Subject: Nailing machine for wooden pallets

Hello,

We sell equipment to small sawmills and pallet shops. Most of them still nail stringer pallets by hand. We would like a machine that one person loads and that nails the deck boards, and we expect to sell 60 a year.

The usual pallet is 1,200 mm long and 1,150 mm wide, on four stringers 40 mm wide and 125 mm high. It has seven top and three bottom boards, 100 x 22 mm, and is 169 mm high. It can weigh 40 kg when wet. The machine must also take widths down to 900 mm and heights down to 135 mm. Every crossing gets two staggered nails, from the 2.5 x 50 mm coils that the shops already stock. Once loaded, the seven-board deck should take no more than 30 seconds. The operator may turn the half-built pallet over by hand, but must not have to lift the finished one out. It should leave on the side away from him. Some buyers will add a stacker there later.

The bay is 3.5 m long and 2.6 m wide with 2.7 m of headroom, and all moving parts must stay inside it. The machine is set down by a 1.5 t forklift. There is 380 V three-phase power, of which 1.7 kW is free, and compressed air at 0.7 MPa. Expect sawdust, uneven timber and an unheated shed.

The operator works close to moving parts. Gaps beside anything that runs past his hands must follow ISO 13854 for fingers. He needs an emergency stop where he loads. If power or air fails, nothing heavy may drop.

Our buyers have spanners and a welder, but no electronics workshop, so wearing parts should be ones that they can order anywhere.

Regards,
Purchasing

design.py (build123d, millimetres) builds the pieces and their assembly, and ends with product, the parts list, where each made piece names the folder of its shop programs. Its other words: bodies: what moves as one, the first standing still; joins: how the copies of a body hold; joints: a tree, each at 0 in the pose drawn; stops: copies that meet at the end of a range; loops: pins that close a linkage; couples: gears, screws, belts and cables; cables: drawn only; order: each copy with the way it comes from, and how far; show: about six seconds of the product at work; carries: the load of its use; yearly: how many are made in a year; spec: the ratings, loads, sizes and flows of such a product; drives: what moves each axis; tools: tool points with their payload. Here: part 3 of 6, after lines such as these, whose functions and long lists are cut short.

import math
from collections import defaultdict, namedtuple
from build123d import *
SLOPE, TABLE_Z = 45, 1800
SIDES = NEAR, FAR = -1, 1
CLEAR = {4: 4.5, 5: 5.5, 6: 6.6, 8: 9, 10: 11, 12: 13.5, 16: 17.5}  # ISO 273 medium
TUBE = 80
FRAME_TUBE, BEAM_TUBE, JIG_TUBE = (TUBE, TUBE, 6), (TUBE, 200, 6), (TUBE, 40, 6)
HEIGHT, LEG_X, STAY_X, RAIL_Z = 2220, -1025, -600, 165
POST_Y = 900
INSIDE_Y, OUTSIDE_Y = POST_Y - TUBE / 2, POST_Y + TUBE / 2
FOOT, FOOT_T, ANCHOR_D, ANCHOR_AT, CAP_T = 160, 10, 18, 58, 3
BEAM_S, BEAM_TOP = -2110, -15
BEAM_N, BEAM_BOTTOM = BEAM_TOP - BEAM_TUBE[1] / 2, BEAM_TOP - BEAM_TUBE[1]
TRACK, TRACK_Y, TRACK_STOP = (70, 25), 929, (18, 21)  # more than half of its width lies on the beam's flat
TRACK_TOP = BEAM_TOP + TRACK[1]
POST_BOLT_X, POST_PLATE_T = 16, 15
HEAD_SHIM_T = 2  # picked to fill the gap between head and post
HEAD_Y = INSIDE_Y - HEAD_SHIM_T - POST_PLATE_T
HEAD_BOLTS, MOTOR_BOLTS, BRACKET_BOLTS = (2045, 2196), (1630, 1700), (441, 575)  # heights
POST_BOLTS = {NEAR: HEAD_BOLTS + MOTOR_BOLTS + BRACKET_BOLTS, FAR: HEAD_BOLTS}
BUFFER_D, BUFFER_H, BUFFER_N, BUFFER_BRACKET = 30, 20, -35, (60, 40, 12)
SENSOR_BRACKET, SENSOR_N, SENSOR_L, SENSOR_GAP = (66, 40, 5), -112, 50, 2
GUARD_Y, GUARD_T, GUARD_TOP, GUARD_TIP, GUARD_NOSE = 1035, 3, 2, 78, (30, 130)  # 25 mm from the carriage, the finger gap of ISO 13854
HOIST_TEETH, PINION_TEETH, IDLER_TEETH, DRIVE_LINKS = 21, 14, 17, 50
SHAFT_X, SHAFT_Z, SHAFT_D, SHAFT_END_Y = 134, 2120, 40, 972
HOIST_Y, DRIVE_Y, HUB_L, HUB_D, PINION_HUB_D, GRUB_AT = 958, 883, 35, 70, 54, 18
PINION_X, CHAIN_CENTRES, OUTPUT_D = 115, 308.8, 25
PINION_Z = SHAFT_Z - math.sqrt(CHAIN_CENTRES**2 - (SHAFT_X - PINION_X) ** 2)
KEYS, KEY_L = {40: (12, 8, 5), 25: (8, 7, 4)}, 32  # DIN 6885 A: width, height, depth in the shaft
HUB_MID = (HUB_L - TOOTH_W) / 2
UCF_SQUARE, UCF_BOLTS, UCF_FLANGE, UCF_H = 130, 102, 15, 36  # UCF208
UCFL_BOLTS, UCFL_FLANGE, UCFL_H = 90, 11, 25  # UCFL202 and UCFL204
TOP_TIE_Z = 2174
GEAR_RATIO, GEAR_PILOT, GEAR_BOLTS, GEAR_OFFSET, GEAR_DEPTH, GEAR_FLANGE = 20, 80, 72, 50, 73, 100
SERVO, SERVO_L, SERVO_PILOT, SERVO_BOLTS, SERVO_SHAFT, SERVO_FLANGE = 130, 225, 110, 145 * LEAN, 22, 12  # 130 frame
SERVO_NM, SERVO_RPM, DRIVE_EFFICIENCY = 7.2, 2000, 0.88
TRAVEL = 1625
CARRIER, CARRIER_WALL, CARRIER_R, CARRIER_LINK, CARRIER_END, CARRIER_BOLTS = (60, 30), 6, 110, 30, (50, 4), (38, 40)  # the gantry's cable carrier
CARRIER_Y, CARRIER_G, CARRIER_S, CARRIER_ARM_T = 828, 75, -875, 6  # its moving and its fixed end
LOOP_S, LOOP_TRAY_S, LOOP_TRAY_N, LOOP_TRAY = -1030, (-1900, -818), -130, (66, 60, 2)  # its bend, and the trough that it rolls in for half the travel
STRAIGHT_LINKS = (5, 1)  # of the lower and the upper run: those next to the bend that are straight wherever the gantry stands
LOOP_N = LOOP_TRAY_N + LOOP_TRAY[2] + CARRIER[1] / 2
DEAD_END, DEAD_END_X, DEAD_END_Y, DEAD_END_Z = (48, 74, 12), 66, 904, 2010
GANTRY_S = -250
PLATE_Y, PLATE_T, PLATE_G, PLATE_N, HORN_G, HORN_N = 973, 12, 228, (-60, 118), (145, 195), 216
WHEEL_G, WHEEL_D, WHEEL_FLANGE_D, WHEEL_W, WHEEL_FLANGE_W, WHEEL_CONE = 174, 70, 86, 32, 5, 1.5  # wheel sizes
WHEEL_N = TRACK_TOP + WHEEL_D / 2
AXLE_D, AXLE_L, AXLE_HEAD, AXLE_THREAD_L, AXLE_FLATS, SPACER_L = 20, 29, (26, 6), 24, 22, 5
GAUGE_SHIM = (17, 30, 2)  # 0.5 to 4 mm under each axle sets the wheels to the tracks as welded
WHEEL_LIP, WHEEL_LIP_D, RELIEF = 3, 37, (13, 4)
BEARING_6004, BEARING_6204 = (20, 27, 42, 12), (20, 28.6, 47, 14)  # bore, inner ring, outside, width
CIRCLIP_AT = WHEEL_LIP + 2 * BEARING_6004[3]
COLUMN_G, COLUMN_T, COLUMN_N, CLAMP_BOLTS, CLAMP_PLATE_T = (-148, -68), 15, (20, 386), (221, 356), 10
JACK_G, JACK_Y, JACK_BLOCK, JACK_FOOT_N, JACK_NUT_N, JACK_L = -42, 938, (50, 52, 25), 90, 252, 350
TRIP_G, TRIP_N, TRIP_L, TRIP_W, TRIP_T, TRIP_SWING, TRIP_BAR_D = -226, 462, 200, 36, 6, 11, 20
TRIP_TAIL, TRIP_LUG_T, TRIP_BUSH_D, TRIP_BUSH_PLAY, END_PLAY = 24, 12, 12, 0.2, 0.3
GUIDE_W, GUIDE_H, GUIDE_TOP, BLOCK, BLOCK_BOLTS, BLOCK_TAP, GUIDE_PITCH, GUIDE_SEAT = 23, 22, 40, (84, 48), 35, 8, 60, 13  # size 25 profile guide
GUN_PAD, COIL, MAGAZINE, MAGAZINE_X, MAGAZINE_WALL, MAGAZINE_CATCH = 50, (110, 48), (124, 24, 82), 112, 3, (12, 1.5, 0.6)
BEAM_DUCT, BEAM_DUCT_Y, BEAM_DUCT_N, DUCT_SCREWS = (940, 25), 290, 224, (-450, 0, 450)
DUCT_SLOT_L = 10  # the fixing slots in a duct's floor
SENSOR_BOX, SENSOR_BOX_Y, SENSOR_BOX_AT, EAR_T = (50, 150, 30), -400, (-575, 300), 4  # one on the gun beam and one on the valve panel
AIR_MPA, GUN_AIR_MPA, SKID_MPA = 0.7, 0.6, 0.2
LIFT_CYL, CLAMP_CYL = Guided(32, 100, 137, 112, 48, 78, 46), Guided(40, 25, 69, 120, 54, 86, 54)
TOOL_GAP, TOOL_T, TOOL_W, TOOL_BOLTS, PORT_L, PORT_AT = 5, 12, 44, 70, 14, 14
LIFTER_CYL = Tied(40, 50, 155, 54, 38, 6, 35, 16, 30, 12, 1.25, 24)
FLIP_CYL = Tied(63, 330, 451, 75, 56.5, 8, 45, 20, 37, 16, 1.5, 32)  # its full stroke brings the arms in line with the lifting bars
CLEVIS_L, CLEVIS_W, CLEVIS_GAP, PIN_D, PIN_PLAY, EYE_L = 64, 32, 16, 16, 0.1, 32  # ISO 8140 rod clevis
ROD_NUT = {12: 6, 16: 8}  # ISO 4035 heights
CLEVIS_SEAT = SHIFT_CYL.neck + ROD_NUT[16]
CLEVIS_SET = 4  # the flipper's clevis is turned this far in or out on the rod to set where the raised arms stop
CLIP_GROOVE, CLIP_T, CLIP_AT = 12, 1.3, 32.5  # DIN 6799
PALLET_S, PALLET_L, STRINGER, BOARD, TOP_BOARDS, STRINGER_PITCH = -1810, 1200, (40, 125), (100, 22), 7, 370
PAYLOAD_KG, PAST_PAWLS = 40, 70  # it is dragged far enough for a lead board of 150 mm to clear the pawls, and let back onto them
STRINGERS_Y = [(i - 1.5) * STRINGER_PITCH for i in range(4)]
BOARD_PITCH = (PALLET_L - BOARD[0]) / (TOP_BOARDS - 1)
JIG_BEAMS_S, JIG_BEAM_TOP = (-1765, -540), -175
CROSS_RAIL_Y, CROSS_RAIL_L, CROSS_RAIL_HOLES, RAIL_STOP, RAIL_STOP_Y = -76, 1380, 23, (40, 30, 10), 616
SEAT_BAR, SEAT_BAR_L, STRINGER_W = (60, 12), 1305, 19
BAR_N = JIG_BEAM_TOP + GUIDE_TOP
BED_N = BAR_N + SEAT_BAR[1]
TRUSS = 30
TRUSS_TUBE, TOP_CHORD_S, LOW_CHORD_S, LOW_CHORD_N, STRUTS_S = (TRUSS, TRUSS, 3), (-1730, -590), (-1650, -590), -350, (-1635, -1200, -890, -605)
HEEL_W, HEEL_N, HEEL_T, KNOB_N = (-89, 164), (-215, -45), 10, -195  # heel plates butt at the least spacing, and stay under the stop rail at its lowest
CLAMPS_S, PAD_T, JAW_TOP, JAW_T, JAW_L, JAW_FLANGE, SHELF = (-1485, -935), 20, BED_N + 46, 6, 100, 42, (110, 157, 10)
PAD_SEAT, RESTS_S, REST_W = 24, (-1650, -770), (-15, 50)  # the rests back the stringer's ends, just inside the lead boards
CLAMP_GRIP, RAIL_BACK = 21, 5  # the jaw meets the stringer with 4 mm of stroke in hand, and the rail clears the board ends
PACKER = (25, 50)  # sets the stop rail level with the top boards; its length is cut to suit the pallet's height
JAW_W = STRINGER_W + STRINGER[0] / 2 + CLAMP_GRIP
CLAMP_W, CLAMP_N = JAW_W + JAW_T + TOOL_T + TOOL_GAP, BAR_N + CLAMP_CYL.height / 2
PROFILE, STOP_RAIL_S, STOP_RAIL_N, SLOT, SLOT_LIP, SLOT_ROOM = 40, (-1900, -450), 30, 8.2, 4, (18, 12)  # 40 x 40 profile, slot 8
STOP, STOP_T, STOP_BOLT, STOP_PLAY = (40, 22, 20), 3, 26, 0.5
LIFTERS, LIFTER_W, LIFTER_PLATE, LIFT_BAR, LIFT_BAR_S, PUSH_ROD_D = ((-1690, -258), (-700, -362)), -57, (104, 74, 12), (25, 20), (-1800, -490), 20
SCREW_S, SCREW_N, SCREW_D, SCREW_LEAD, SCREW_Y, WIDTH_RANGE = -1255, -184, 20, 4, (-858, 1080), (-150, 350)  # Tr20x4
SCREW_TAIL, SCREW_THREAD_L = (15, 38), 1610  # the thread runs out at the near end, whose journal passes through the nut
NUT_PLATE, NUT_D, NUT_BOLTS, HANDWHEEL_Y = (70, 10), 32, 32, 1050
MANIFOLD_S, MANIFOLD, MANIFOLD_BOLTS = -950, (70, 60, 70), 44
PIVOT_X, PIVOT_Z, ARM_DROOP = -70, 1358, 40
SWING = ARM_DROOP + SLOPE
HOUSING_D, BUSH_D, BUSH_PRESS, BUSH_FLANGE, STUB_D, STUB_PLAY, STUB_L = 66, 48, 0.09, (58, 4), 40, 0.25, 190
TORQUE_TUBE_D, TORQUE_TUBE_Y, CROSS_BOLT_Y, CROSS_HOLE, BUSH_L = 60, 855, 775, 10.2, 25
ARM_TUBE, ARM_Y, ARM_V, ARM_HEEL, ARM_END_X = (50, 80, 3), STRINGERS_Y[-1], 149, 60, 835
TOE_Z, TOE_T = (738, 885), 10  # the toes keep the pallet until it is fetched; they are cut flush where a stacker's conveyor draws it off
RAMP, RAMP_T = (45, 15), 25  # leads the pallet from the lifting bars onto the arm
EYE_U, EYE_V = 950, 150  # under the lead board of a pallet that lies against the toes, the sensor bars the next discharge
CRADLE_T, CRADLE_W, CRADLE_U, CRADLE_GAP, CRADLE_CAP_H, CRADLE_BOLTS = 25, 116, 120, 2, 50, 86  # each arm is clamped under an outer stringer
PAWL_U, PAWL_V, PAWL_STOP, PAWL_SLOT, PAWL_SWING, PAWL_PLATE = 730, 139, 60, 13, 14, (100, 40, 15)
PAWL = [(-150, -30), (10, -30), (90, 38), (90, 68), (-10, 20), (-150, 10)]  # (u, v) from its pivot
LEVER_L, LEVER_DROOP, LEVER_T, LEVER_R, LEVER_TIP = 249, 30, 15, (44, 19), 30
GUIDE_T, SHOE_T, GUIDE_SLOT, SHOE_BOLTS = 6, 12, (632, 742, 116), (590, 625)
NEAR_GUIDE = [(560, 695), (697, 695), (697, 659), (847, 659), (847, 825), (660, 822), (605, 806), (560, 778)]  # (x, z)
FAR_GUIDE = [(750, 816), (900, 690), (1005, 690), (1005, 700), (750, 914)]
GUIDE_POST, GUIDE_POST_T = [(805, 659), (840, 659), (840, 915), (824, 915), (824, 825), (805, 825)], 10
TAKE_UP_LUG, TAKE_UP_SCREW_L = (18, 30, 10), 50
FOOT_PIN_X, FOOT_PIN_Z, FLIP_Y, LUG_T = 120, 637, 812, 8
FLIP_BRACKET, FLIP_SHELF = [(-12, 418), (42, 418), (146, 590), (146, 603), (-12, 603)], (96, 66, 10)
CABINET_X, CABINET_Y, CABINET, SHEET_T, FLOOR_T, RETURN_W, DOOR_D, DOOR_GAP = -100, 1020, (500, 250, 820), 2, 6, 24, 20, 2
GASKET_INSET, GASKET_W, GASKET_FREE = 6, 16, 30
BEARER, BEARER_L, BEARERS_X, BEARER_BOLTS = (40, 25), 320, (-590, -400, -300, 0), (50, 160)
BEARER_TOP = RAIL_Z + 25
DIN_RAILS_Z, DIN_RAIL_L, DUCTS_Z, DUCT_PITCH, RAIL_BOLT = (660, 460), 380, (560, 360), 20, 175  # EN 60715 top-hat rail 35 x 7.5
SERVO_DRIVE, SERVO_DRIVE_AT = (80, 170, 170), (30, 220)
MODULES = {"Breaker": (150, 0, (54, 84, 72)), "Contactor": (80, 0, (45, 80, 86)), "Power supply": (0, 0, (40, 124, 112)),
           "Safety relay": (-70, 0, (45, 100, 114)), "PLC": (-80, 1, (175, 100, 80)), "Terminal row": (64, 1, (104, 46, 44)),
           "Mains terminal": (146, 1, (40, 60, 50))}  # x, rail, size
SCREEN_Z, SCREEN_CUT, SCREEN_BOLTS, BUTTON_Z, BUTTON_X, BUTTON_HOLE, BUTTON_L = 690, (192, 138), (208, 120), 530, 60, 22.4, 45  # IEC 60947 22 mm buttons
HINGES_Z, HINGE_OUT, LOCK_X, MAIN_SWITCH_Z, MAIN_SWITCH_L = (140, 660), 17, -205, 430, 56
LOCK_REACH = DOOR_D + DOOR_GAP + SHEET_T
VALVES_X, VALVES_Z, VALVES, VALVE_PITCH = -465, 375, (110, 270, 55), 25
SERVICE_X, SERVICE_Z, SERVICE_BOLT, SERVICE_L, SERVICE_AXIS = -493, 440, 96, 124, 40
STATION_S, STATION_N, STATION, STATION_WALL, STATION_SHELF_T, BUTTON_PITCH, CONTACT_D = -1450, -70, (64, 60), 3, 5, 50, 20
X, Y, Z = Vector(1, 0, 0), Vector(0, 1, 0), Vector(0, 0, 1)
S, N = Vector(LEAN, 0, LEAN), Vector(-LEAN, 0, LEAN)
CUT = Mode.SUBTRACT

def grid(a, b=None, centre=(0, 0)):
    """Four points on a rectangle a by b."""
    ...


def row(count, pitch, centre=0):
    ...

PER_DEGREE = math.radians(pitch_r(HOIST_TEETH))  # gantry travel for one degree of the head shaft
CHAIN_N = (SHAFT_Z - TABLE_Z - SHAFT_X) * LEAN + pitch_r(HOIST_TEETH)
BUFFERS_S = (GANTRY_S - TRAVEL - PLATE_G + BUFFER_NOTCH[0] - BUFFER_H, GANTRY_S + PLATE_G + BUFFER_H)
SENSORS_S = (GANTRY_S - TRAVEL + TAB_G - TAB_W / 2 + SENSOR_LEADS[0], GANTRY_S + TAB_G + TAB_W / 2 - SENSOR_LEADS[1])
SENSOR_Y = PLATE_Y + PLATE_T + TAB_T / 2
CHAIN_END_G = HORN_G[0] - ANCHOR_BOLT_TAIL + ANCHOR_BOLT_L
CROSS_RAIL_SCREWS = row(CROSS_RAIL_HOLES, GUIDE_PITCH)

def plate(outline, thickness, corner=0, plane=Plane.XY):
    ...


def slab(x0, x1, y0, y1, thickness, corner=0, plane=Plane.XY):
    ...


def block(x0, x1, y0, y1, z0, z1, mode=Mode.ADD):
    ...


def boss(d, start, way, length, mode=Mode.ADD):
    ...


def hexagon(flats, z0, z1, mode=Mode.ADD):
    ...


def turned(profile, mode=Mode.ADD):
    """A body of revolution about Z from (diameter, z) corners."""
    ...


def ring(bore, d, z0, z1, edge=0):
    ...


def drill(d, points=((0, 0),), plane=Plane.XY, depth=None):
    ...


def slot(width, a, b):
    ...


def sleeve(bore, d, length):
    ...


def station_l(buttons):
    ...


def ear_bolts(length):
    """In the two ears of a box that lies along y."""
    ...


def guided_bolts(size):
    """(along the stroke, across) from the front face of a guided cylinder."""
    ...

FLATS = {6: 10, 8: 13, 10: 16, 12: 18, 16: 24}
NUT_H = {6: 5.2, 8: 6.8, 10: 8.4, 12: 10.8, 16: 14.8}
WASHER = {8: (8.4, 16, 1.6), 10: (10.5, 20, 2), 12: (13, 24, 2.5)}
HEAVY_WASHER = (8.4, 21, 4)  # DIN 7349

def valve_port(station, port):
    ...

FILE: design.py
def make_jig_valves():
    """Nine solenoid valves on a common base: the flipper, and a clamp and a lifter for each support."""
    w, length, h = VALVES
    with BuildPart() as p:
        block(*row(2, w - 40), *row(2, length + 32), 0, 8)
        block(*row(2, w - 40), *row(2, length), 0, 26)
        for station, y in enumerate(row(9, VALVE_PITCH)):
            block(*row(2, w), y - 11, y + 11, 26, h)
            for port in (0, 1):
                boss(14, valve_port(station, port), -Z, 11)
        drill(CLEAR[6], [(0, y) for y in row(2, length + 16)])
    return p.part


def make_service_unit():
    """Dump valve, filter-regulator and lubricator on a bracket; the bowls hang along +y."""
    with BuildPart() as p:
        slab(*row(2, 2 * SERVICE_BOLT + 20), -20, 20, 8, 4)
        block(*row(2, SERVICE_L), -24, 24, 8, 2 * SERVICE_AXIS - 8)
        for x in (-30, 30):
            boss(44, (x, 24, SERVICE_AXIS), Y, 100)
        boss(36, (-30, -24, SERVICE_AXIS), -Y, 50)
        boss(40, (-30, 0, SERVICE_AXIS), Z, 50)
        drill(CLEAR[6], [(x, 0) for x in row(2, 2 * SERVICE_BOLT)])
    return p.part


# ---------------------------------------------------------------- bought parts: electrics


def make_proximity_switch():
    return sleeve(0, 12, SENSOR_L)


def make_trip_switch():
    return make_proximity_switch()


def make_pallet_sensor():
    return make_proximity_switch()


def eared_box(w, length, h):
    slab(*row(2, w), *row(2, length), h, 5)
    slab(-10, 10, *row(2, length + 32), EAR_T, 4)
    drill(CLEAR[6], ear_bolts(length))


def sensor_socket(number):
    return Vector(row(2, 24)[number // 10], row(10, 14)[number % 10], SENSOR_BOX[2] + 6)


def make_sensor_box():
    with BuildPart() as p:
        eared_box(*SENSOR_BOX)
        for number in range(20):
            boss(10, sensor_socket(number), -Z, 7)
    return p.part


def station_gland(buttons):
    return Vector(0, station_l(buttons) / 2, STATION[1] / 2) + Vector(19, 20, 0)


def button_box(buttons):
    (w, h), length, wall = STATION, station_l(buttons), STATION_WALL
    with BuildPart() as p:
        eared_box(w, length, h)
        boss(18, station_gland(buttons), -Y, 21)
        block(*row(2, w - 2 * wall), *row(2, length - 2 * wall), wall, h - 2 * wall, CUT)
        boss(7, station_gland(buttons), -Y, 30, CUT)
        drill(22, [(0, y) for y in row(buttons, BUTTON_PITCH)], Plane.XY.offset(h), 2 * wall)
    return p.part


def make_station_box():
    return button_box(3)


def make_stop_box():
    return button_box(1)


def make_cable_carrier():
    """The links of its bend, about the z axis; both runs leave along +x."""
    w, h = CARRIER
    with BuildPart() as p:
        with BuildSketch(*[Plane.XY.offset(z) for z in (-w / 2, w / 2 - CARRIER_WALL)]):
            Circle(CARRIER_R + h / 2)
            Circle(CARRIER_R - h / 2, mode=CUT)
            split(bisect_by=Plane.YZ, keep=Keep.BOTTOM)
            for side, links in zip(SIDES, STRAIGHT_LINKS):
                with Locations((links * CARRIER_LINK / 2, side * CARRIER_R)):
                    Rectangle(links * CARRIER_LINK, h)
            with PolarLocations(CARRIER_R + h / 2, 12, 97.5, 180):
                Rectangle(h, 3, mode=CUT)
        extrude(amount=CARRIER_WALL)
        for r in row(2, h - 4, CARRIER_R):
            with PolarLocations(r, 11, 105, 165):
                Box(3, 12, w)
    return p.part


def make_carrier_end():
    """Stands on z = 0; the carrier leaves along -x."""
    (w, h), (length, t), (along, across) = CARRIER, CARRIER_END, CARRIER_BOLTS
    with BuildPart() as p:
        block(0, length, *row(2, w), 0, t)
        for y in row(2, w - CARRIER_WALL):
            block(0, CARRIER_LINK, *row(2, CARRIER_WALL, y), 0, h)
        drill(CLEAR[6], [(along, y) for y in row(2, across)])
    return p.part


def make_gland():
    with BuildPart() as p:
        turned([(0, -8), (16, -8), (16, 0), (15.2, 0), (15.2, 5.5), (21.2, 5.5), (21.2, 19), (15.2, 25), (0, 25)])
        hexagon(19, 0, 3.5)
        drill(10.2)
    return p.part


def make_din_rail():
    side = [(13.5, 0), (13.5, 6.5), (17.5, 6.5), (17.5, 7.5), (12.5, 7.5), (12.5, 1)]
    with BuildPart() as p:
        plate(side + [(-y, z) for y, z in side[::-1]], DIN_RAIL_L, plane=Plane.YZ.offset(-DIN_RAIL_L / 2))
        drill(CLEAR[4], [(x, 0) for x in row(2, 2 * RAIL_BOLT)])
    return p.part


def slotted_duct(length, depth, screws):
    with BuildPart() as p:
        block(*row(2, length), -20, 20, 0, depth)
        block(*row(2, length), -18, 18, 2, depth, CUT)
        with Locations(*[(x, 0, 32) for x in row(length // DUCT_PITCH, DUCT_PITCH)]):
            Box(9, 50, 40, mode=CUT)
        for x in screws:
            slot(CLEAR[4], *[(end, 0) for end in row(2, DUCT_SLOT_L - CLEAR[4], x)])
    return p.part


def make_wiring_duct():
    return slotted_duct(DIN_RAIL_L, 50, row(2, 2 * RAIL_BOLT))


def make_beam_duct():
    return slotted_duct(*BEAM_DUCT, DUCT_SCREWS)


def make_module(name):
    """A device that hooks behind the lips of a top-hat rail, with terminal shoulders above and below."""
    w, h, depth = MODULES[name][2]
    with BuildPart() as p:
        block(*row(2, w), *row(2, h), 3, 0.7 * depth)
        block(*row(2, w), *row(2, 0.55 * h), 3, depth)
        block(*row(2, w), -17.5, 17.5, 6.5, 7.5, CUT)
        block(*row(2, w), -16.9, 16.9, 3, 6.5, CUT)
        count = max(2, round(w / 16))
        drill(5, [(x, y) for x in row(count, w / count) for y in row(2, 0.78 * h)], Plane.XY.offset(0.7 * depth), 4)
    return p.part


def make_servo_drive():
    w, h, depth = SERVO_DRIVE
    with BuildPart() as p:
        block(*row(2, w), *row(2, h + 32), 0, 4)
        block(*row(2, w), *row(2, h), 0, depth)
        with Locations(*[(w / 2, 0, z) for z in row(8, 10, 50)]):
            Box(30, h, 5, mode=CUT)  # heat sink
        drill(CLEAR[4], [(0, y) for y in row(2, h + 16)])
    return p.part


def make_touch_screen():
    with BuildPart() as p:
        slab(*row(2, SCREEN_CUT[0] + 34), *row(2, SCREEN_CUT[1] + 24), 10, 6)
        slab(*row(2, SCREEN_CUT[0] - 2), *row(2, SCREEN_CUT[1] - 2), 32, 3, Plane.XY.offset(-32))
        block(-77, 77, -43, 43, 9, 10, CUT)
        drill(4, grid(*SCREEN_BOLTS), depth=7.5)
    return p.part


def panel_button(head_d, head_h):
    with BuildPart() as p:
        turned([(0, -BUTTON_L), (CONTACT_D, -BUTTON_L), (CONTACT_D, -16), (22, -16), (22, 0), (30, 0), (30, 8), (22, 8), (22, head_h - 8), (head_d, head_h - 7), (head_d - 2, head_h), (0, head_h + 1)])
    return p.part


def make_stop_button():
    return panel_button(40, 30)


def make_start_button():
    return panel_button(24, 17)


def make_clamp_button():
    return make_start_button()


def make_main_switch():
    with BuildPart() as p:
        turned([(0, -24), (17, -24), (19, -21), (18, -21), (18, -16), (22, -16), (22, 0), (0, 0)])
        slab(*row(2, 48), *row(2, 48), 8, 4)
        boss(30, (0, 0, 8), Z, 8)
        block(-5, 5, -20, 20, 8, 34)
    return p.part


def make_main_switch_block():
    """The contacts, which clip onto the handle's stem behind the door."""
    with BuildPart() as p:
        slab(*row(2, 44), *row(2, 44), MAIN_SWITCH_L - 16, 3, Plane.XY.offset(-MAIN_SWITCH_L))
        turned([(0, -24), (19, -24), (19, -21), (18, -21), (18, -16), (0, -16)], CUT)
    return p.part


def make_door_gasket():
    w, h = (side - 2 * GASKET_INSET for side in CABINET[::2])
    with BuildPart() as p:
        with BuildSketch():
            RectangleRounded(w, h, 6)
            Rectangle(w - 2 * GASKET_W, h - 2 * GASKET_W, mode=CUT)
        extrude(amount=DOOR_D + DOOR_GAP - SHEET_T)
    return p.part


def make_ring_nut():
    with BuildPart() as p:
        hexagon(27, 0, 6)
        drill(22)
    return p.part


def make_lock_housing():
    with BuildPart() as p:
        turned([(12.1, -16), (22, -16), (22, 0), (28, 0), (26, 4), (12.1, 4)])
    return p.part

def make_lock_plug():
    with BuildPart() as p:
        turned([(0, -LOCK_REACH), (16, -LOCK_REACH), (16, -16.1), (12, -16.1), (12, 4), (22, 4), (22, 16), (15, 16), (15, 7), (5, 7), (5, 15), (0, 15)])
        block(-1, 1, -5, 5, 7, 13)  # for a 5 mm double-bit key
        block(-3, 3, -3, 3, -LOCK_REACH - 3.5, -LOCK_REACH)
        boss(4, (0, 0, -LOCK_REACH - 4), Z, 12, CUT)
    return p.part


def make_lock_cam():
    with BuildPart() as p:
        slab(-29, 10, -9, 9, 4, 4)
        chamfer(p.edges().group_by(Axis.Z)[0], 1.5)  # rides up behind the cabinet's return
        block(-3, 3, -3, 3, 0, 4, CUT)
    return p.part


def make_hinge_pin_half():
    """The lower half of a weld-on hinge: its pin stands on the z axis."""
    with BuildPart() as p:
        ring(0, 14, -40, 0, 1)
        boss(8, (0, 0, 0), Z, 30)
        plate([(-HINGE_OUT, -30), (4 - HINGE_OUT, -30), (4, -5), (-4, -5), (-HINGE_OUT, -10)], 36, plane=Plane.XY.offset(-38))
    return p.part


def make_hinge_eye_half():
    with BuildPart() as p:
        ring(0, 14, 0, 40, 1)
        plate([(-HINGE_OUT, 0), (0, -4), (2, 4), (4 - HINGE_OUT, 14), (-HINGE_OUT, 14)], 36, plane=Plane.XY.offset(2))
        boss(8.1, (0, 0, 0), Z, 32, CUT)
    return p.part


# ---------------------------------------------------------------- what the machine works on


def make_nail_coil():
    return sleeve(COIL[0] / 2, *COIL)


def make_pallet():
    """From the middle of its lower bottom edge."""
    half = STRINGERS_Y[-1] + STRINGER[0] / 2
    with BuildPart() as p:
        for y in STRINGERS_Y:
            block(0, PALLET_L, *row(2, STRINGER[0], y), BOARD[1], BOARD[1] + STRINGER[1])
        for i in range(TOP_BOARDS):
            for z in (BOARD[1] + STRINGER[1], 0)[: 1 if i % 3 else 2]:
                block(i * BOARD_PITCH, i * BOARD_PITCH + BOARD[0], -half, half, z, z + BOARD[1])
    return p.part


# ---------------------------------------------------------------- where each copy goes, in the order of assembly

WORLD = Location()
TABLE = Pos(0, 0, TABLE_Z) * Rot(0, -SLOPE, 0)
GANTRY = TABLE * Pos(GANTRY_S, 0, 0)
ARMS = Pos(PIVOT_X, 0, PIVOT_Z) * Rot(0, ARM_DROOP, 0)
CUPBOARD = Pos(CABINET_X, CABINET_Y, BEARER_TOP)

places, bodies, joins, joints, couples, drives, stops, cables = defaultdict(list), defaultdict(list, frame=[]), [], [], [], [], [], []


def at(origin, z=Z, x=None):
    return Location(Plane(origin, x or (Y if abs(z.X) > 0.5 else X), z))


def beside(side, inner_y, thickness, x=0, z=0):
    """A plate in the side view, its inner face inner_y from the middle."""
    return at((x, side * (inner_y + thickness / 2) + thickness / 2, z), -Y)


def spot(frame, *point):
    return (frame * Pos(Vector(*point))).position


class Bench:
    """A run of assembly steps. Places and ways in are given in its frame."""

    def __init__(self, name, frame=WORLD, body="frame"):
        self.name, self.frame, self.body, self.steps = name, frame, body, []

    def within(self, frame=None, body=None):
        view = Bench(self.name, frame or self.frame, body or self.body)
        view.steps = self.steps
        return view

    def copy(self, piece, place, body=None):
        places[piece].append(self.frame * place)
        name = f"{piece}-{len(places[piece])}"
        bodies[body or self.body].append(name)
        return name

    def step(self, names, moves):
        moves = [spot(self.frame, move) - self.frame.position for move in moves]
        way = {"path": moves} if len(moves) > 1 else {"from": moves[0].normalized(), "travel": moves[0].length} if moves else {}
        self.steps.append({"put": names, **way})
        return names

    def put(self, piece, place, *moves, body=None, **joined):
        """One copy, which comes in along moves, and what it is joined to."""
        return self.several(piece, [place], *moves, body=body, **joined)[0]

    def several(self, piece, where, *moves, body=None, **joined):
        names = self.step([self.copy(piece, place, body) for place in where], moves)
        joins.extend([name, other, how] for name in names for how, others in joined.items() for other in ([others] if isinstance(others, str) else others))
        return names

    def unit(self, parts, place, *moves):
        """The fixed and the moving part of a bought unit: {piece: body}."""
        return self.step([self.copy(piece, place, body) for piece, body in parts.items()], moves)

    def fasten(self, piece, face, points=((0, 0),), washer=None, travel=None, body=None, then=()):
        """Screws or nuts at points of a face; they come in along its z."""
        way = Plane(face).z_dir
        if washer:
            self.several(f"Washer M{washer}", [face * Pos(p) for p in points], way * (travel if then else 20), *then, body=body)
            face = face * Pos(0, 0, WASHER[washer][2])
        return self.several(piece, [face * Pos(p) for p in points], way * (travel or int(piece.rpartition("x")[2]) + 5), *then, body=body)

    def mount(self, group, *moves):
        self.steps.append({"group": group.name, "steps": group.steps})
        self.step([f"@{group.name}"], moves)


def joint(name, kind, on, where, axis, span=None, moves=None, **more):
    joints.append({"name": name, "type": kind, "on": on, "moves": moves or name, "at": Vector(where), "axis": axis, **({"range": span} if span else {}), **more})


def thrust(size, pressure=AIR_MPA):
    return round(math.pi / 4 * size.bore**2 * pressure * 0.9)


def air_slide(name, on, where, axis, size, by, speed, count=1, pressure=AIR_MPA, **more):
    joint(name, "slide", on, where, axis, [0, size.stroke], **more)
    drives.append({"joint": name, "by": by, "rated": count * thrust(size, pressure), "peak": count * thrust(size, pressure), "speed": speed})


def each(name, value):
    return {f"{name} {number}": value for number in (1, 2, 3, 4)}


ON_PAWLS = round(spot(TABLE.inverse(), ARMS.position).X + PAWL_U + PAWL[3][0] + BOARD[0] - PALLET_L - PALLET_S + 1)
DISCHARGE = ON_PAWLS + PAST_PAWLS
JIG_EMPTY = {**each("lifter", LIFTER_CYL.stroke), "pallet.slide": DISCHARGE}  # the pallet must be out; the bars need not stay up
SIDE_NAME = {NEAR: "near", FAR: "far"}
STATIONS = {side: at((STATION_S, wall + STATION[0] / 2 + 2, STATION_N), Z, Y * side) for side, wall in zip(SIDES, (-INSIDE_Y, GUARD_Y))}
floor = Bench("machine")
table = floor.within(TABLE)


def side_frame(side):
    """MIG welded flat in a fixture."""
    b, y, out = Bench(f"{SIDE_NAME[side]} side frame"), side * POST_Y, Y * side
    t = b.within(TABLE)
    post = b.put("Near post" if side == NEAR else "Far post", at((0, y, FOOT_T), X, Z))
    b.several("Post sleeve", [at((POST_BOLT_X, side * INSIDE_Y, z), out) for z in POST_BOLTS[side]], out * 90, weld=post)
    b.put("Foot plate", Pos(0, y, 0), -Z * 50, weld=post)
    b.put("Post cap", Pos(0, y, HEIGHT - CAP_T), Z * 50, weld=post)
    b.put("Dead-end plate", at((TUBE / 2, side * DEAD_END_Y, DEAD_END_Z + (side == NEAR) * DEAD_END[2]), Z * side), X * 50, weld=post)
    t.put("Buffer bracket", at((BUFFERS_S[1], side * OUTSIDE_Y, BUFFER_N), X, out), out * 50, weld=post)
    rail = b.put("Side rail", Pos(LEG_X + TUBE / 2, y, RAIL_Z), -X * 80, weld=post)
    leg = b.put("Leg", at((LEG_X, y, FOOT_T), X, Z), -X * 80, weld=rail)
    b.put("Foot plate", Pos(LEG_X, y, 0), -Z * 50, weld=leg)
    stays = [b.put("Stay", at((STAY_X, y, RAIL_Z + TUBE / 2), X, Z), Z * 50, weld=rail)] if side == FAR else []
    beam = t.put("Slope beam", Pos(BEAM_S, y, BEAM_N), Z * 200, weld=[post, leg, *stays])
    t.several("Beam sleeve", [at((s, side * INSIDE_Y, SCREW_N), out) for s in row(2, UCFL_BOLTS, SCREW_S)], out * 90, weld=beam)
    t.put("Beam cap", at((BEAM_S, y, BEAM_N), -X), -X * 50, weld=beam)
    t.put("Buffer bracket", at((BUFFERS_S[0], side * OUTSIDE_Y, BUFFER_N), -X, out), out * 80, weld=beam)
    if side == FAR:
        for s in SENSORS_S:
            t.put("Sensor bracket", at((s, OUTSIDE_Y, SENSOR_N), Z, Y), Y * 80, weld=beam)
        t.put("Loop tray", at((sum(LOOP_TRAY_S) / 2, INSIDE_Y, LOOP_TRAY_N), Z, -Y), -Y * 80, weld=beam)
        for x in BEARERS_X:
            b.put("Bearer", at((x, OUTSIDE_Y, BEARER_TOP - BEARER[1] / 2), Z, Y), Y * 80, weld=rail if x else post)
    else:
        t.put("Stop shelf", STATIONS[NEAR] * Pos(0, 0, -STATION_SHELF_T), Y * 80, weld=beam)
    return b, post, leg, beam


def build_frame():
    (near, *near_ends), (far, *far_ends) = side_frame(NEAR), side_frame(FAR)
    floor.mount(near)
    for x, near_end, far_end in zip((0, LEG_X), near_ends, far_ends):
        joins.append([floor.put("Cross tie", at((x, -INSIDE_Y, RAIL_Z), Z, Y), Y * 100, weld=near_end), far_end, "weld"])
    for s in JIG_BEAMS_S:
        beam = table.put("Jig beam", at((s, 0, JIG_BEAM_TOP - JIG_TUBE[1] / 2), Z, Y), Y * 100, weld=[near_ends[2], far_ends[2]])
        table.put("Rail stop", beside(FAR, RAIL_STOP_Y, RAIL_STOP[2], s, JIG_BEAM_TOP), Z * 50, weld=beam)
    floor.mount(far, Y * 200)
    # Tracks and pivot housings are welded last, to the standing frame: the tracks to a gauge bar, the housings on one bar through both bores.
    for side, (post, _, beam) in zip(SIDES, (near_ends, far_ends)):
        table.put("Track", Pos(BEAM_S, side * TRACK_Y, TRACK_TOP - TRACK[1] / 2), Z * 100, weld=beam)
        floor.put("Pivot housing", at((PIVOT_X, side * OUTSIDE_Y, PIVOT_Z), -Y * side), Y * side * 100, weld=post)
    for side in SIDES:
        for s, way in zip(BUFFERS_S, (X, -X)):
            table.put("Buffer", at((s, side * (PLATE_Y + PLATE_T / 2), BUFFER_N), way), way * 30)
        table.fasten("Hex bolt M12x20", Pos(BEAM_S + TRACK_STOP[0], side * (TRACK_Y + TRACK_STOP[1]), TRACK_TOP), washer=12)  # last stop for the wheels


def post_bolts(side, heights):
    floor.fasten("Hex bolt M12x100", at((POST_BOLT_X, side * OUTSIDE_Y, 0), Y * side, Z), [(z, 0) for z in heights], washer=12)


def pin_clevis(bench, middle, way, clip_way, body):
    head = at(middle + way * CLEVIS_W / 2, -way, -clip_way)
    bench.put("Clevis pin", head, way * 45, body=body)
    bench.put("E-clip", head * Pos(0, 0, CLIP_AT), clip_way * 25, body=body)


FOOT_PIN = Vector(FOOT_PIN_X, -FLIP_Y, FOOT_PIN_Z)
LEVER_PIN = Vector(PIVOT_X, -FLIP_Y, PIVOT_Z) + X.rotate(Axis.Y, LEVER_DROOP) * LEVER_L
RAM_WAY = (LEVER_PIN - FOOT_PIN).normalized()
RAM = at(FOOT_PIN + RAM_WAY * (EYE_L + FLIP_CYL.length), RAM_WAY, RAM_WAY.cross(Y))
EYE = Vector(EYE_U, ARM_Y - ARM_TUBE[0] / 2 - SENSOR_Y + OUTSIDE_Y, EYE_V)
EYE_TAIL = EYE - Z * 20


def sensor_in_bracket(piece, frame, body, tail, name=None):
    """A threaded sensor along z with its rear nut, which bears on z = 0."""
    b = Bench(name or piece.lower(), frame, body)
    b.put(piece, Pos(0, 0, tail))
    b.put("Sensor nut", at((0, 0, 0), -Z), -Z * 30)
    return b


def build_arm(side):
    b, out, half = Bench(f"{SIDE_NAME[side]} arm", ARMS, "flipper"), Y * side, ARM_TUBE[0] / 2
    w = b.within(WORLD)
    cradle = b.put("Arm cradle", beside(side, ARM_Y - half - CRADLE_T, CRADLE_T))
    arm = b.put("Flipper arm", Pos(-ARM_HEEL, side * ARM_Y, ARM_V), out * 60, weld=cradle)
    w.put("Arm toe", at((ARM_END_X, side * ARM_Y, TOE_Z[0]), X, Z), X * 50, weld=arm)
    b.put("Arm ramp", beside(side, ARM_Y - RAMP_T / 2, RAMP_T, -ARM_HEEL, ARM_V), -X * 50, weld=arm)
    piece, origin = ("Near guide", GUIDE_SLOT[:2]) if side == NEAR else ("Far guide", FAR_GUIDE[0])
    guide = w.put(piece, beside(side, ARM_Y + half, GUIDE_T, *origin), out * 50, weld=arm)
    face_y, name = ARM_Y - half - PAWL_PLATE[2], f"{SIDE_NAME[side]} pawl"
    b.put("Pawl plate", beside(side, face_y, PAWL_PLATE[2], PAWL_U, PAWL_V), -out * 50, weld=arm)
    if side == NEAR:
        cheek_y, lug_x, lug_h = ARM_Y + half + GUIDE_T, NEAR_GUIDE[0][0], TAKE_UP_LUG[0]
        w.put("Guide post", beside(NEAR, cheek_y, GUIDE_POST_T, *GUIDE_POST[0]), out * 50, weld=guide)
        w.put("Take-up lug", at((lug_x, -cheek_y, GUIDE_SLOT[1]), X, out), out * 50, weld=guide)
        w.put("Guide shoe", beside(NEAR, ARM_Y + half - SHOE_T, SHOE_T, *GUIDE_SLOT[:2]), Y * 50)
        w.fasten("Hex bolt M12x20", at((0, -cheek_y, GUIDE_SLOT[1]), -Y, Z), [(0, -x) for x in SHOE_BOLTS], washer=12)
        w.fasten(f"Set screw M8x{TAKE_UP_SCREW_L}", at((SHOE_BOLTS[0] - FLATS[12] / 2 - TAKE_UP_SCREW_L, -cheek_y - lug_h / 2, GUIDE_SLOT[1]), -X))
    else:
        b.put("Sensor bracket", at((EYE_U, ARM_Y - half, EYE_V), Z, -Y), -Y * 50, weld=arm)
        b.mount(sensor_in_bracket("Pallet sensor", ARMS * Pos(EYE), "flipper", EYE_TAIL.Z - EYE_V), -Z * 40)
        b.put("Sensor nut", Pos(EYE + Z * SENSOR_BRACKET[2]), Z * 30)

    face, pins = at((PAWL_U, side * face_y, PAWL_V), -out), [(0, 0), (-PAWL_STOP, 0)]
    pawl = b.put("Pawl", beside(side, face_y - END_PLAY - TRIP_T, TRIP_T, PAWL_U, PAWL_V), -out * 30, body=name)
    _, stop = b.several("Trip bush", [face * Pos(p) for p in pins], -out * 30)
    b.fasten("Cap screw M8x20", face * Pos(0, 0, TRIP_T + 2 * END_PLAY), pins, washer=8)
    joint(name, "hinge", "flipper", spot(ARMS, face.position), Y, [0, PAWL_SWING])
    stops.extend({"joint": name, "at": end, "between": [pawl, stop]} for end in (0, PAWL_SWING))
    return b, cradle


def build_flipper():
    b = Bench("flipper", ARMS, "flipper")
    tube = b.put("Torque tube", at((0, 0, 0), Z, Y))
    b.within(WORLD).put("Flipper lever", beside(NEAR, FLIP_Y - LEVER_T / 2, LEVER_T, PIVOT_X, PIVOT_Z) * Rot(0, 0, -LEVER_DROOP), -Y * 80, weld=tube)
    for side in SIDES:
        (arm, cradle), inner = build_arm(side), ARM_Y - ARM_TUBE[0] / 2 - CRADLE_T
        b.mount(arm, Z * 100)
        joins.append([cradle, tube, "clamp"])
        b.put("Cradle cap", beside(side, inner, CRADLE_T), -Z * 60, clamp=tube)
        b.fasten("Cap screw M12x65", at((0, side * (inner + CRADLE_T / 2), -CRADLE_CAP_H), -Z), [(u, 0) for u in row(2, CRADLE_BOLTS)])

    for number, side in enumerate(SIDES, 1):
        floor.put("Pivot bush", at((PIVOT_X, side * INSIDE_Y, PIVOT_Z), Y * side), -Y * side * 80, press=f"Pivot housing-{number}")
    floor.mount(b, X * 400)
    arms = floor.within(ARMS, "flipper")
    for side in SIDES:
        arms.put("Stub axle", at((0, side * OUTSIDE_Y, 0), Y * side, Z), Y * side * (STUB_L + 10))
    cross_bolts = [(0, y) for y in row(2, 2 * CROSS_BOLT_Y)]
    arms.fasten("Hex bolt M10x75", Pos(0, 0, TORQUE_TUBE_D / 2), cross_bolts)
    arms.fasten("Lock nut M10", at((0, 0, -TORQUE_TUBE_D / 2), -Z), cross_bolts, travel=20)

    b, (edge_x, top_z) = Bench("cylinder foot"), FLIP_BRACKET[-2]
    bracket = b.put("Cylinder bracket", beside(NEAR, INSIDE_Y - POST_PLATE_T, POST_PLATE_T, POST_BOLT_X, BRACKET_BOLTS[0]))
    shelf = b.put("Cylinder shelf", Pos(edge_x, POST_PLATE_T - INSIDE_Y, top_z - FLIP_SHELF[2]), Y * 50, weld=bracket)
    for y in row(2, CLEVIS_GAP + LUG_T, -FLIP_Y):
        b.put("Cylinder lug", at((FOOT_PIN_X, y - LUG_T / 2, top_z), Y, Z), Z * 70, weld=shelf)
    floor.mount(b, Y * 100)
    post_bolts(NEAR, BRACKET_BOLTS)
    rod = RAM * Pos(0, 0, (LEVER_PIN - RAM.position).length - CLEVIS_SET - CLEVIS_SEAT - CLEVIS_L)
    b = Bench("flipper ram")
    ram = b.step([b.copy("Flipper cylinder", RAM, "flipper cylinder"), b.copy("Flipper piston", rod, "flipper rod")], ())
    b.put("Clevis nut", rod * Pos(0, 0, FLIP_CYL.neck + CLEVIS_SET), RAM_WAY * 40, body="flipper rod")
    b.put("Rod clevis", rod * Pos(0, 0, CLEVIS_SEAT + CLEVIS_SET), RAM_WAY * 40, body="flipper rod")
    floor.mount(b, X * 200)
    pin_clevis(floor, FOOT_PIN, Y, X, "frame")
    pin_clevis(floor, LEVER_PIN, Y, X, "flipper rod")

    joint("flipper", "hinge", "frame", ARMS.position, -Y, [0, SWING])
    joint("flipper cylinder", "hinge", "frame", FOOT_PIN, Y)
    joint("flipper rod", "slide", "flipper cylinder", RAM.position, RAM_WAY)
    # Rated with the arms down, where they and the pallet ask most; raised, the lever gives 300 N m against almost nothing
    leverage = (LEVER_PIN - ARMS.position).cross(RAM_WAY).dot(-Y)
    drives.append({"joint": "flipper", "by": ram, "rated": round(thrust(FLIP_CYL) * leverage / 1000), "peak": round(thrust(FLIP_CYL) * LEVER_L / 1000), "speed": 40})


SHAFT, PINION = Vector(SHAFT_X, 0, SHAFT_Z), Vector(PINION_X, 0, PINION_Z)
GEARBOX = at(PINION - Y * (INSIDE_Y - POST_PLATE_T), -Y, S)
MOTOR = GEARBOX * at((-GEAR_FLANGE, -GEAR_OFFSET, -GEAR_DEPTH), X, Y)  # plugs upward, beside the pallet's way


def keyed_sprocket(piece, key_piece, shaft_d, centre, hub_way, key_way, body):
    _, height, depth = KEYS[shaft_d]
    floor.put(key_piece, at(centre + hub_way * HUB_MID + key_way * (shaft_d / 2 - depth), key_way, Y), key_way * 30, body=body)
    name = floor.put(piece, at(centre, hub_way, key_way), Y * math.copysign(130, centre.Y), body=body)
    floor.fasten(f"Set screw M{8 if shaft_d > 30 else 6}x12", at(centre + hub_way * GRUB_AT + key_way * (shaft_d / 2 - depth + height + 12), key_way, Y), body=body)
    return name


def build_drive():
    b = Bench("head")
    tie = b.put("Top tie", at((0, -HEAD_Y, TOP_TIE_Z), Z, Y))
    for side in SIDES:
        b.put("Head plate", beside(side, HEAD_Y, POST_PLATE_T, SHAFT_X, SHAFT_Z), Y * side * 50, weld=tie)
    faces = [at(SHAFT + Y * side * HEAD_Y, -Y * side) for side in SIDES]
    for side, face in zip(SIDES, faces):
        b.unit({"Shaft bearing": "frame", "Shaft bearing ring": "head shaft"}, face, -Y * side * 60)
        b.fasten("Cap screw M12x30", face * Pos(0, 0, UCF_FLANGE), grid(UCF_BOLTS), washer=12, travel=60, then=[X * 250])
    floor.mount(b, Z * 250)
    for side in SIDES:
        floor.put("Head shim", beside(side, INSIDE_Y - HEAD_SHIM_T, HEAD_SHIM_T), Z * 250)
        post_bolts(side, HEAD_BOLTS)
    up = (SHAFT - PINION).normalized()
    floor.put("Head shaft", at(SHAFT, Y, up), -Y * 2 * SHAFT_END_Y, body="head shaft")
    for face in faces:
        floor.fasten("Set screw M6x6", face * at((SHAFT_D / 2 + 6, 0, UCF_H + 7), X), body="head shaft")
    wheel = keyed_sprocket("Head sprocket", "Shaft key", SHAFT_D, SHAFT - Y * DRIVE_Y, -Y, up, "head shaft")
    hoists = [keyed_sprocket("Head sprocket", "Shaft key", SHAFT_D, SHAFT + Y * side * HOIST_Y, -Y * side, up, "head shaft") for side in SIDES]

    b = Bench("gear motor")
    b.step([b.copy("Gearbox case", GEARBOX), b.copy("Gearbox output", at(GEARBOX.position, -Y, -up), "pinion"), b.copy("Gearbox input", MOTOR, "servo rotor")], ())
    servo = b.unit({"Servo stator": "frame", "Servo rotor": "servo rotor"}, MOTOR, -S * 70)
    b.fasten("Cap screw M8x25", MOTOR * at((0, 0, -SERVO_FLANGE), -Z), grid(SERVO_BOLTS))
    b.put("Motor plate", beside(NEAR, INSIDE_Y - POST_PLATE_T, POST_PLATE_T, PINION_X, PINION_Z), -Y * 90)
    b.fasten("Heavy washer", GEARBOX * Pos(0, 0, POST_PLATE_T), grid(GEAR_BOLTS), travel=20)
    b.fasten("Hex bolt M8x30", GEARBOX * Pos(0, 0, POST_PLATE_T + HEAVY_WASHER[2]), grid(GEAR_BOLTS))  # a spanner reaches them behind the chain
    floor.mount(b, X * 400)
    post_bolts(NEAR, MOTOR_BOLTS)
    pinion = keyed_sprocket("Pinion", "Pinion key", OUTPUT_D, PINION - Y * DRIVE_Y, -Y, -up, "pinion")
    floor.steps.append({"put": [floor.copy("Drive chain", at(SHAFT - Y * DRIVE_Y, -Y, -up))], "in_place": "wound"})

    joint("gantry", "slide", "frame", spot(GANTRY, 0, 0, TRACK_TOP), S, [-TRAVEL, 0])
    joint("head shaft", "hinge", "frame", SHAFT, Y, [-TRAVEL / PER_DEGREE, 0])
    joint("pinion", "hinge", "frame", GEARBOX.position, Y)
    joint("servo rotor", "hinge", "frame", MOTOR.position, S)
    reduction = GEAR_RATIO * HOIST_TEETH / PINION_TEETH
    couples.extend([
        {"follows": "pinion", "drive": "head shaft", "between": [pinion, wheel], "belt": "Drive chain-1"},
        {"follows": "servo rotor", "drive": "pinion", "ratio": GEAR_RATIO, "between": ["Gearbox input-1", "Gearbox output-1"], "unit": True},
        {"follows": "counterweight", "drive": "head shaft", "ratio": PER_DEGREE / 2, "drum": hoists[0]},
        {"follows": "gantry", "drive": "counterweight", "ratio": 2, "cable": True},
    ])
    torque = round(SERVO_NM * reduction * DRIVE_EFFICIENCY)
    drives.append({"joint": "head shaft", "by": servo, "rated": torque, "peak": 2 * torque, "speed": SERVO_RPM * 6 / reduction, "brake": True})


SUPPORTS = [(int(math.copysign(1, y)), TABLE * Pos(0, y - math.copysign(STRINGER_W, y), 0)) for y in STRINGERS_Y]
SUPPORT_BODIES = ["jig width", "support 2", "support 3", "support 4"]  # the far one is the datum; at its stop, a 1,300 mm pallet clears the servo


def clamp_places(number):
    """The ports face the middle of the support."""
    k = SUPPORTS[number - 1][0]
    return [at((s, k * CLAMP_W, CLAMP_N), -Y * k, Z * k * turn) for s, turn in zip(CLAMPS_S, SIDES)]


def clamp_bodies(number):
    """A stop rail joins the two clamps of an outer support."""
    return [f"{end} clamp {number}" if number in (2, 3) else f"clamp {number}" for end in ("lower", "upper")]


def lifter_places(number):
    return [at((s, SUPPORTS[number - 1][0] * LIFTER_W, n), Z, -X * turn) for (s, n), turn in zip(LIFTERS, SIDES)]


def build_stop_rail(number):
    k, frame = SUPPORTS[number - 1]
    b, w, along = Bench(f"stop rail {number}", frame, f"clamp {number}"), k * (JAW_W + RAIL_BACK + PROFILE / 2), X * (STOP_RAIL_S[1] - STOP_RAIL_S[0])
    b.put("Stop rail", Pos(STOP_RAIL_S[0], w, STOP_RAIL_N))
    under, inside = at((0, w, STOP_RAIL_N - PROFILE / 2), -Z), at((PALLET_S, k * (JAW_W + RAIL_BACK), STOP_RAIL_N), -Y * k)
    b.several("Slot nut", [under * Pos(s, 0) for s in CLAMPS_S], along)
    b.several("Rail packer", [under * Pos(s, 0) for s in CLAMPS_S], -Z * 30)
    b.several("Outer jaw", [at((s, k * (JAW_W + JAW_T), CLAMP_N), -Y * k, Z) for s in CLAMPS_S], -Z * 30)
    b.fasten("Cap screw M6x65", under * Pos(0, 0, PACKER[1] + JAW_T), [(s, 0) for s in CLAMPS_S])
    bolts = [(i * BOARD_PITCH - STOP_BOLT - STOP_PLAY, 0) for i in range(TOP_BOARDS)]
    b.several("Slot nut", [inside * Pos(p) for p in bolts], along)
    b.several("Board stop", [inside * Pos(s + STOP_BOLT, 0) for s, _ in bolts], -Y * k * 30)
    b.fasten("Button screw M6x12", inside * Pos(0, 0, STOP_T), bolts)
    return b


def build_support(number):
    (k, frame), body = SUPPORTS[number - 1], SUPPORT_BODIES[number - 1]
    b, out = Bench(f"support {number}", frame, body), Y * k
    top = b.put("Top chord", Pos(TOP_CHORD_S[0], 0, BAR_N - TRUSS / 2))
    struts = [b.put("Strut", at((s, 0, LOW_CHORD_N + TRUSS / 2), X, Z), -Z * 50, weld=top) for s in STRUTS_S]
    low = b.put("Low chord", Pos(LOW_CHORD_S[0], 0, LOW_CHORD_N), -Z * 50, weld=struts)
    bar = b.put("Seat bar", Pos(PALLET_S, 0, BED_N - SEAT_BAR[1] / 2), Z * 50, weld=top)
    b.put("Heel plate", at((PALLET_S - (1 + k) * HEEL_T / 2, 0, 0), X * k, out), -X * 50, weld=bar)
    for piece, stations in (("Stringer pad", CLAMPS_S), ("Stringer rest", RESTS_S)):
        b.several(piece, [at((s - k * PAD_T / 2, 0, BED_N), X * k, out) for s in stations], Z * 50, weld=bar)
    for s in CLAMPS_S:
        b.put("Clamp shelf", at((s, k * TRUSS / 2, BAR_N - SHELF[2]), Z, out), out * 50, weld=top)
    for (s, n), holder in zip(LIFTERS, (struts[0], low)):
        b.put("Lifter plate", at((s, k * LIFTER_W, n + (1 - k) * LIFTER_PLATE[2] / 2), Z * k), -out * 50, weld=holder)

    bore = TRUSS / 2 - TRUSS_TUBE[2]
    if number == 1:
        b.put("Nut plate", beside(k, TRUSS / 2, NUT_PLATE[1], SCREW_S, SCREW_N), out * 50)
        b.fasten("Cap screw M8x12", at((SCREW_S, k * bore, 0), -out, Z), [(LOW_CHORD_N, 0), (BAR_N - TRUSS / 2, 0)], travel=45)
        face = at((SCREW_S, k * (TRUSS / 2 + NUT_PLATE[1]), SCREW_N), out)
        b.put("Lead nut", face, out * 50)
        b.fasten("Cap screw M6x20", face * Pos(0, 0, 10), grid(NUT_BOLTS))
    b.put("Manifold", Pos(MANIFOLD_S, 0, LOW_CHORD_N - TRUSS / 2), -Z * 30)
    b.fasten("Cap screw M6x12", Pos(MANIFOLD_S, 0, LOW_CHORD_N - bore), [(s, 0) for s in row(2, MANIFOLD_BOLTS)], travel=45)

    lifter = f"lifter {number}"
    for place, rod in zip(lifter_places(number), ("Short push rod", "Long push rod")):
        ram = b.unit({"Lifter cylinder": body, "Lifter piston": lifter}, place, -Z * 70)
        b.fasten("Cap screw M6x20", place * Pos(0, 0, LIFTER_PLATE[2]), grid(LIFTER_CYL.bolts))
        b.put("Rod nut", place * Pos(0, 0, LIFTER_CYL.neck), Z * 40, body=lifter)
        b.put(rod, place * Pos(0, 0, LIFTER_CYL.neck + ROD_NUT[12]), Z * 40, body=lifter)
    b.put("Lifting bar", Pos(LIFT_BAR_S[0], k * LIFTER_W, BED_N - LIFT_BAR[1] / 2), Z * 60, body=lifter)
    b.fasten("Sunk screw M8x35", Pos(0, k * LIFTER_W, BED_N), [(s, 0) for s, _ in LIFTERS], body=lifter)
    with_datum = {"after": {"lifter 4": LIFTER_CYL.stroke}} if number < 4 else {}  # the four bars rise together
    air_slide(lifter, body, spot(frame, place.position), N, LIFTER_CYL, ram, 150, count=2, **with_datum)

    clamps, rams = clamp_bodies(number), {}
    for place, clamp in zip(clamp_places(number), clamps):
        rams[clamp] = b.unit({"Clamp cylinder": body, "Clamp slide": clamp}, place, Z * 80), place.position
        b.fasten("Cap screw M8x25", at((place.position.X, k * CLAMP_W, BAR_N - SHELF[2]), -Z, -out), guided_bolts(CLAMP_CYL), washer=8)
    if number in (1, 4):
        b.mount(build_stop_rail(number), Z * 100)
    for s, clamp in zip(CLAMPS_S, clamps):
        if number in (2, 3):
            b.put("Inner jaw", at((s, k * (JAW_W + JAW_T), CLAMP_N), -out, Z), Z * 60, body=clamp)
        b.fasten("Sunk screw M6x16", at((s, k * JAW_W, CLAMP_N), -out), [(a, 0) for a in row(2, TOOL_BOLTS)], travel=18, body=clamp)
    for clamp, (ram, face) in rams.items():
        air_slide(clamp, body, spot(frame, face), -out, CLAMP_CYL, ram, 100, count=clamps.count(clamp), after=JIG_EMPTY)
    return b


def build_jig():
    """The rails are levelled on shim foil. The lower one is tightened first; the upper one follows the supports as these are run along it."""
    rail_end = CROSS_RAIL_Y - CROSS_RAIL_L / 2 - BLOCK[0] / 2 - 2
    for s in JIG_BEAMS_S:
        rail = at((s, CROSS_RAIL_Y, JIG_BEAM_TOP), Z, Y)
        table.put("Cross rail", rail, Z * 200)
        table.fasten("Cap screw M6x20", rail * Pos(0, 0, GUIDE_SEAT), [(y, 0) for y in CROSS_RAIL_SCREWS])
        for (_, frame), body in zip(SUPPORTS[::-1], SUPPORT_BODIES[::-1]):
            table.put("Guide block", at((s, frame.position.Y, JIG_BEAM_TOP), Z, Y), Y * (rail_end - frame.position.Y), Z * 200, body=body)
    knobs = {}
    for number, ((_, frame), body) in enumerate(zip(SUPPORTS, SUPPORT_BODIES), 1):
        here = floor.within(frame, body)
        here.mount(build_support(number), Z * 600)
        here.fasten("Sunk screw M6x18", Pos(0, 0, BED_N), [hole for s in JIG_BEAMS_S for hole in grid(BLOCK_BOLTS, centre=(s, 0))])
        if number > 1:
            knobs[body] = here.put("Star knob", at((JIG_BEAMS_S[0] - TUBE / 2, 0, KNOB_N), -X), -X * 50)

    bolts = [(s, 0) for s in row(2, UCFL_BOLTS)]
    faces = [at((SCREW_S, side * INSIDE_Y, SCREW_N), -Y * side) for side in SIDES]
    for side, face, bearing in zip(SIDES, faces, ("Tail bearing", "Screw bearing")):
        table.step([table.copy(bearing, face), table.copy(f"{bearing} ring", face * Rot(0, 0, -90 * side), "handwheel")], [-Y * side * 50])
        table.fasten("Hex bolt M10x110", at((SCREW_S, side * OUTSIDE_Y, SCREW_N), Y * side), bolts, washer=10)
        table.fasten("Lock nut M10", face * Pos(0, 0, UCFL_FLANGE), bolts, travel=30)
    screw = table.within(body="handwheel")
    screw.put("Lead screw", at((SCREW_S, 0, SCREW_N), Y, Z), Y * 2 * OUTSIDE_Y)
    for side, d in zip(SIDES, (SCREW_TAIL[0], SCREW_D)):
        screw.fasten("Set screw M6x6", at((SCREW_S, side * (INSIDE_Y - UCFL_H - 7), SCREW_N - d / 2 - 6), -Z))

    pitch, least = STRINGER_PITCH, HEEL_W[1] - HEEL_W[0]
    outward, inward = pitch - least, pitch - 2 * STRINGER_W + 2 * HEEL_W[0]
    guide = lambda number: spot(SUPPORTS[number - 1][1], JIG_BEAMS_S[0], 0, JIG_BEAM_TOP + GUIDE_H)
    spare = RAIL_STOP_Y - BLOCK[0] / 2 - guide(4).Y
    joint("support 4", "slide", "frame", guide(4), Y, [-outward, spare], holds_by=[knobs["support 4"], "Jig beam-1"], after=JIG_EMPTY)
    stops.extend({"joint": name, "at": end, "between": [f"Heel plate-{a}", f"Heel plate-{b}"]}
                 for name, end, a, b in (("support 4", -outward, 4, 3), ("support 3", outward, 3, 4), ("support 3", -inward, 3, 2), ("support 2", -outward, 2, 1)))
    joint("support 3", "slide", "frame", guide(3), Y, [-inward, outward], holds_by=[knobs["support 3"], "Jig beam-1"], after=JIG_EMPTY)
    joint("support 2", "slide", "frame", guide(2), Y, [-outward, inward + outward], holds_by=[knobs["support 2"], "Jig beam-1"], after={**JIG_EMPTY, "support 3": outward})
    stops.append({"joint": "support 2", "at": inward + outward, "between": ["Heel plate-2", "Heel plate-3"]})
    joint("jig width", "slide", "frame", guide(1), Y)
    joint("handwheel", "hinge", "frame", spot(TABLE, SCREW_S, INSIDE_Y, SCREW_N), -Y, [360 * y / SCREW_LEAD for y in WIDTH_RANGE],
          after={**JIG_EMPTY, "support 3": outward, "support 2": WIDTH_RANGE[1] - outward})
    couples.append({"follows": "jig width", "drive": "handwheel", "ratio": SCREW_LEAD / 360, "between": ["Lead nut-1", "Lead screw-1"]})


CARRIER_FIXED_END = Pos(CARRIER_S, CARRIER_Y, LOOP_N - CARRIER[1] / 2)

CARRIER_MOVING_END = Pos(CARRIER_G, CARRIER_Y, LOOP_N + 2 * CARRIER_R - CARRIER[1] / 2)
CARRIER_BEND = Vector(LOOP_S, CARRIER_Y, LOOP_N + CARRIER_R)


def build_carriage(side):
    b, out = Bench(f"{SIDE_NAME[side]} carriage", GANTRY, "gantry"), Y * side
    cheek = b.put("Side plate", beside(side, PLATE_Y, PLATE_T))
    b.put("Column", beside(side, PLATE_Y - COLUMN_T, COLUMN_T), -out * 50, weld=cheek)
    b.put("Jack foot", at((JACK_G, side * PLATE_Y, JACK_FOOT_N), Z, -out), -out * 50, weld=cheek)
    b.put("Anchor block", Pos(HORN_G[0], side * HOIST_Y, CHAIN_N), -out * 50, weld=cheek)
    if side == FAR:
        b.put("Carrier arm", CARRIER_MOVING_END * Pos(0, 0, -CARRIER_ARM_T), -out * 50, weld=cheek)
    for g, end in zip(row(2, 2 * WHEEL_G), ("lower", "upper")):
        name, seat = f"{SIDE_NAME[side]} {end} wheel", at((g, side * PLATE_Y, WHEEL_N), out)
        w = Bench(name, GANTRY * seat * Pos(0, 0, -GAUGE_SHIM[2]), "gantry")
        wheel = w.put("Wheel", Pos(0, 0, -AXLE_L - WHEEL_LIP), body=name)
        for z in (0, BEARING_6004[3]):
            joins.append([w.unit({"Wheel bearing outer": name, "Wheel bearing inner": "gantry"}, Pos(0, 0, z - AXLE_L), Z * 40)[0], wheel, "press"])
        w.put("Circlip", Pos(0, 0, CIRCLIP_AT - AXLE_L - WHEEL_LIP), Z * 20, body=name, snap=wheel)
        w.put("Axle", Pos(0, 0, 0), -Z * 70)
        w.put("Wheel spacer", Pos(0, 0, -SPACER_L), Z * 40)
        w.put("Gauge shim", Pos(0, 0, 0), Z * 40)
        b.mount(w, -out * 80)
        b.fasten("Thin nut M16", seat * Pos(0, 0, PLATE_T), travel=20)
        joint(name, "hinge", "gantry", spot(GANTRY, seat.position), Y)
    b.put("Jack screw", Pos(JACK_G, side * JACK_Y, JACK_FOOT_N + JACK_L), Z * 40)
    for n in (JACK_FOOT_N + JACK_BLOCK[2], JACK_NUT_N - NUT_H[16]):
        b.fasten("Nut M16", Pos(JACK_G, side * JACK_Y, n), travel=JACK_L)
    a = Bench(f"{SIDE_NAME[side]} gantry anchor", GANTRY * Pos(0, side * HOIST_Y, CHAIN_N), "gantry")
    a.put("Gantry anchor", at((CHAIN_END_G, 0, 0), X, Z))
    a.put("Nut M12", at((HORN_G[1], 0, 0), X, Z), -X * 90)
    b.mount(a, X * 90)
    b.fasten("Nut M12", at((HORN_G[0], side * HOIST_Y, CHAIN_N), -X, Z), travel=30)
    return b
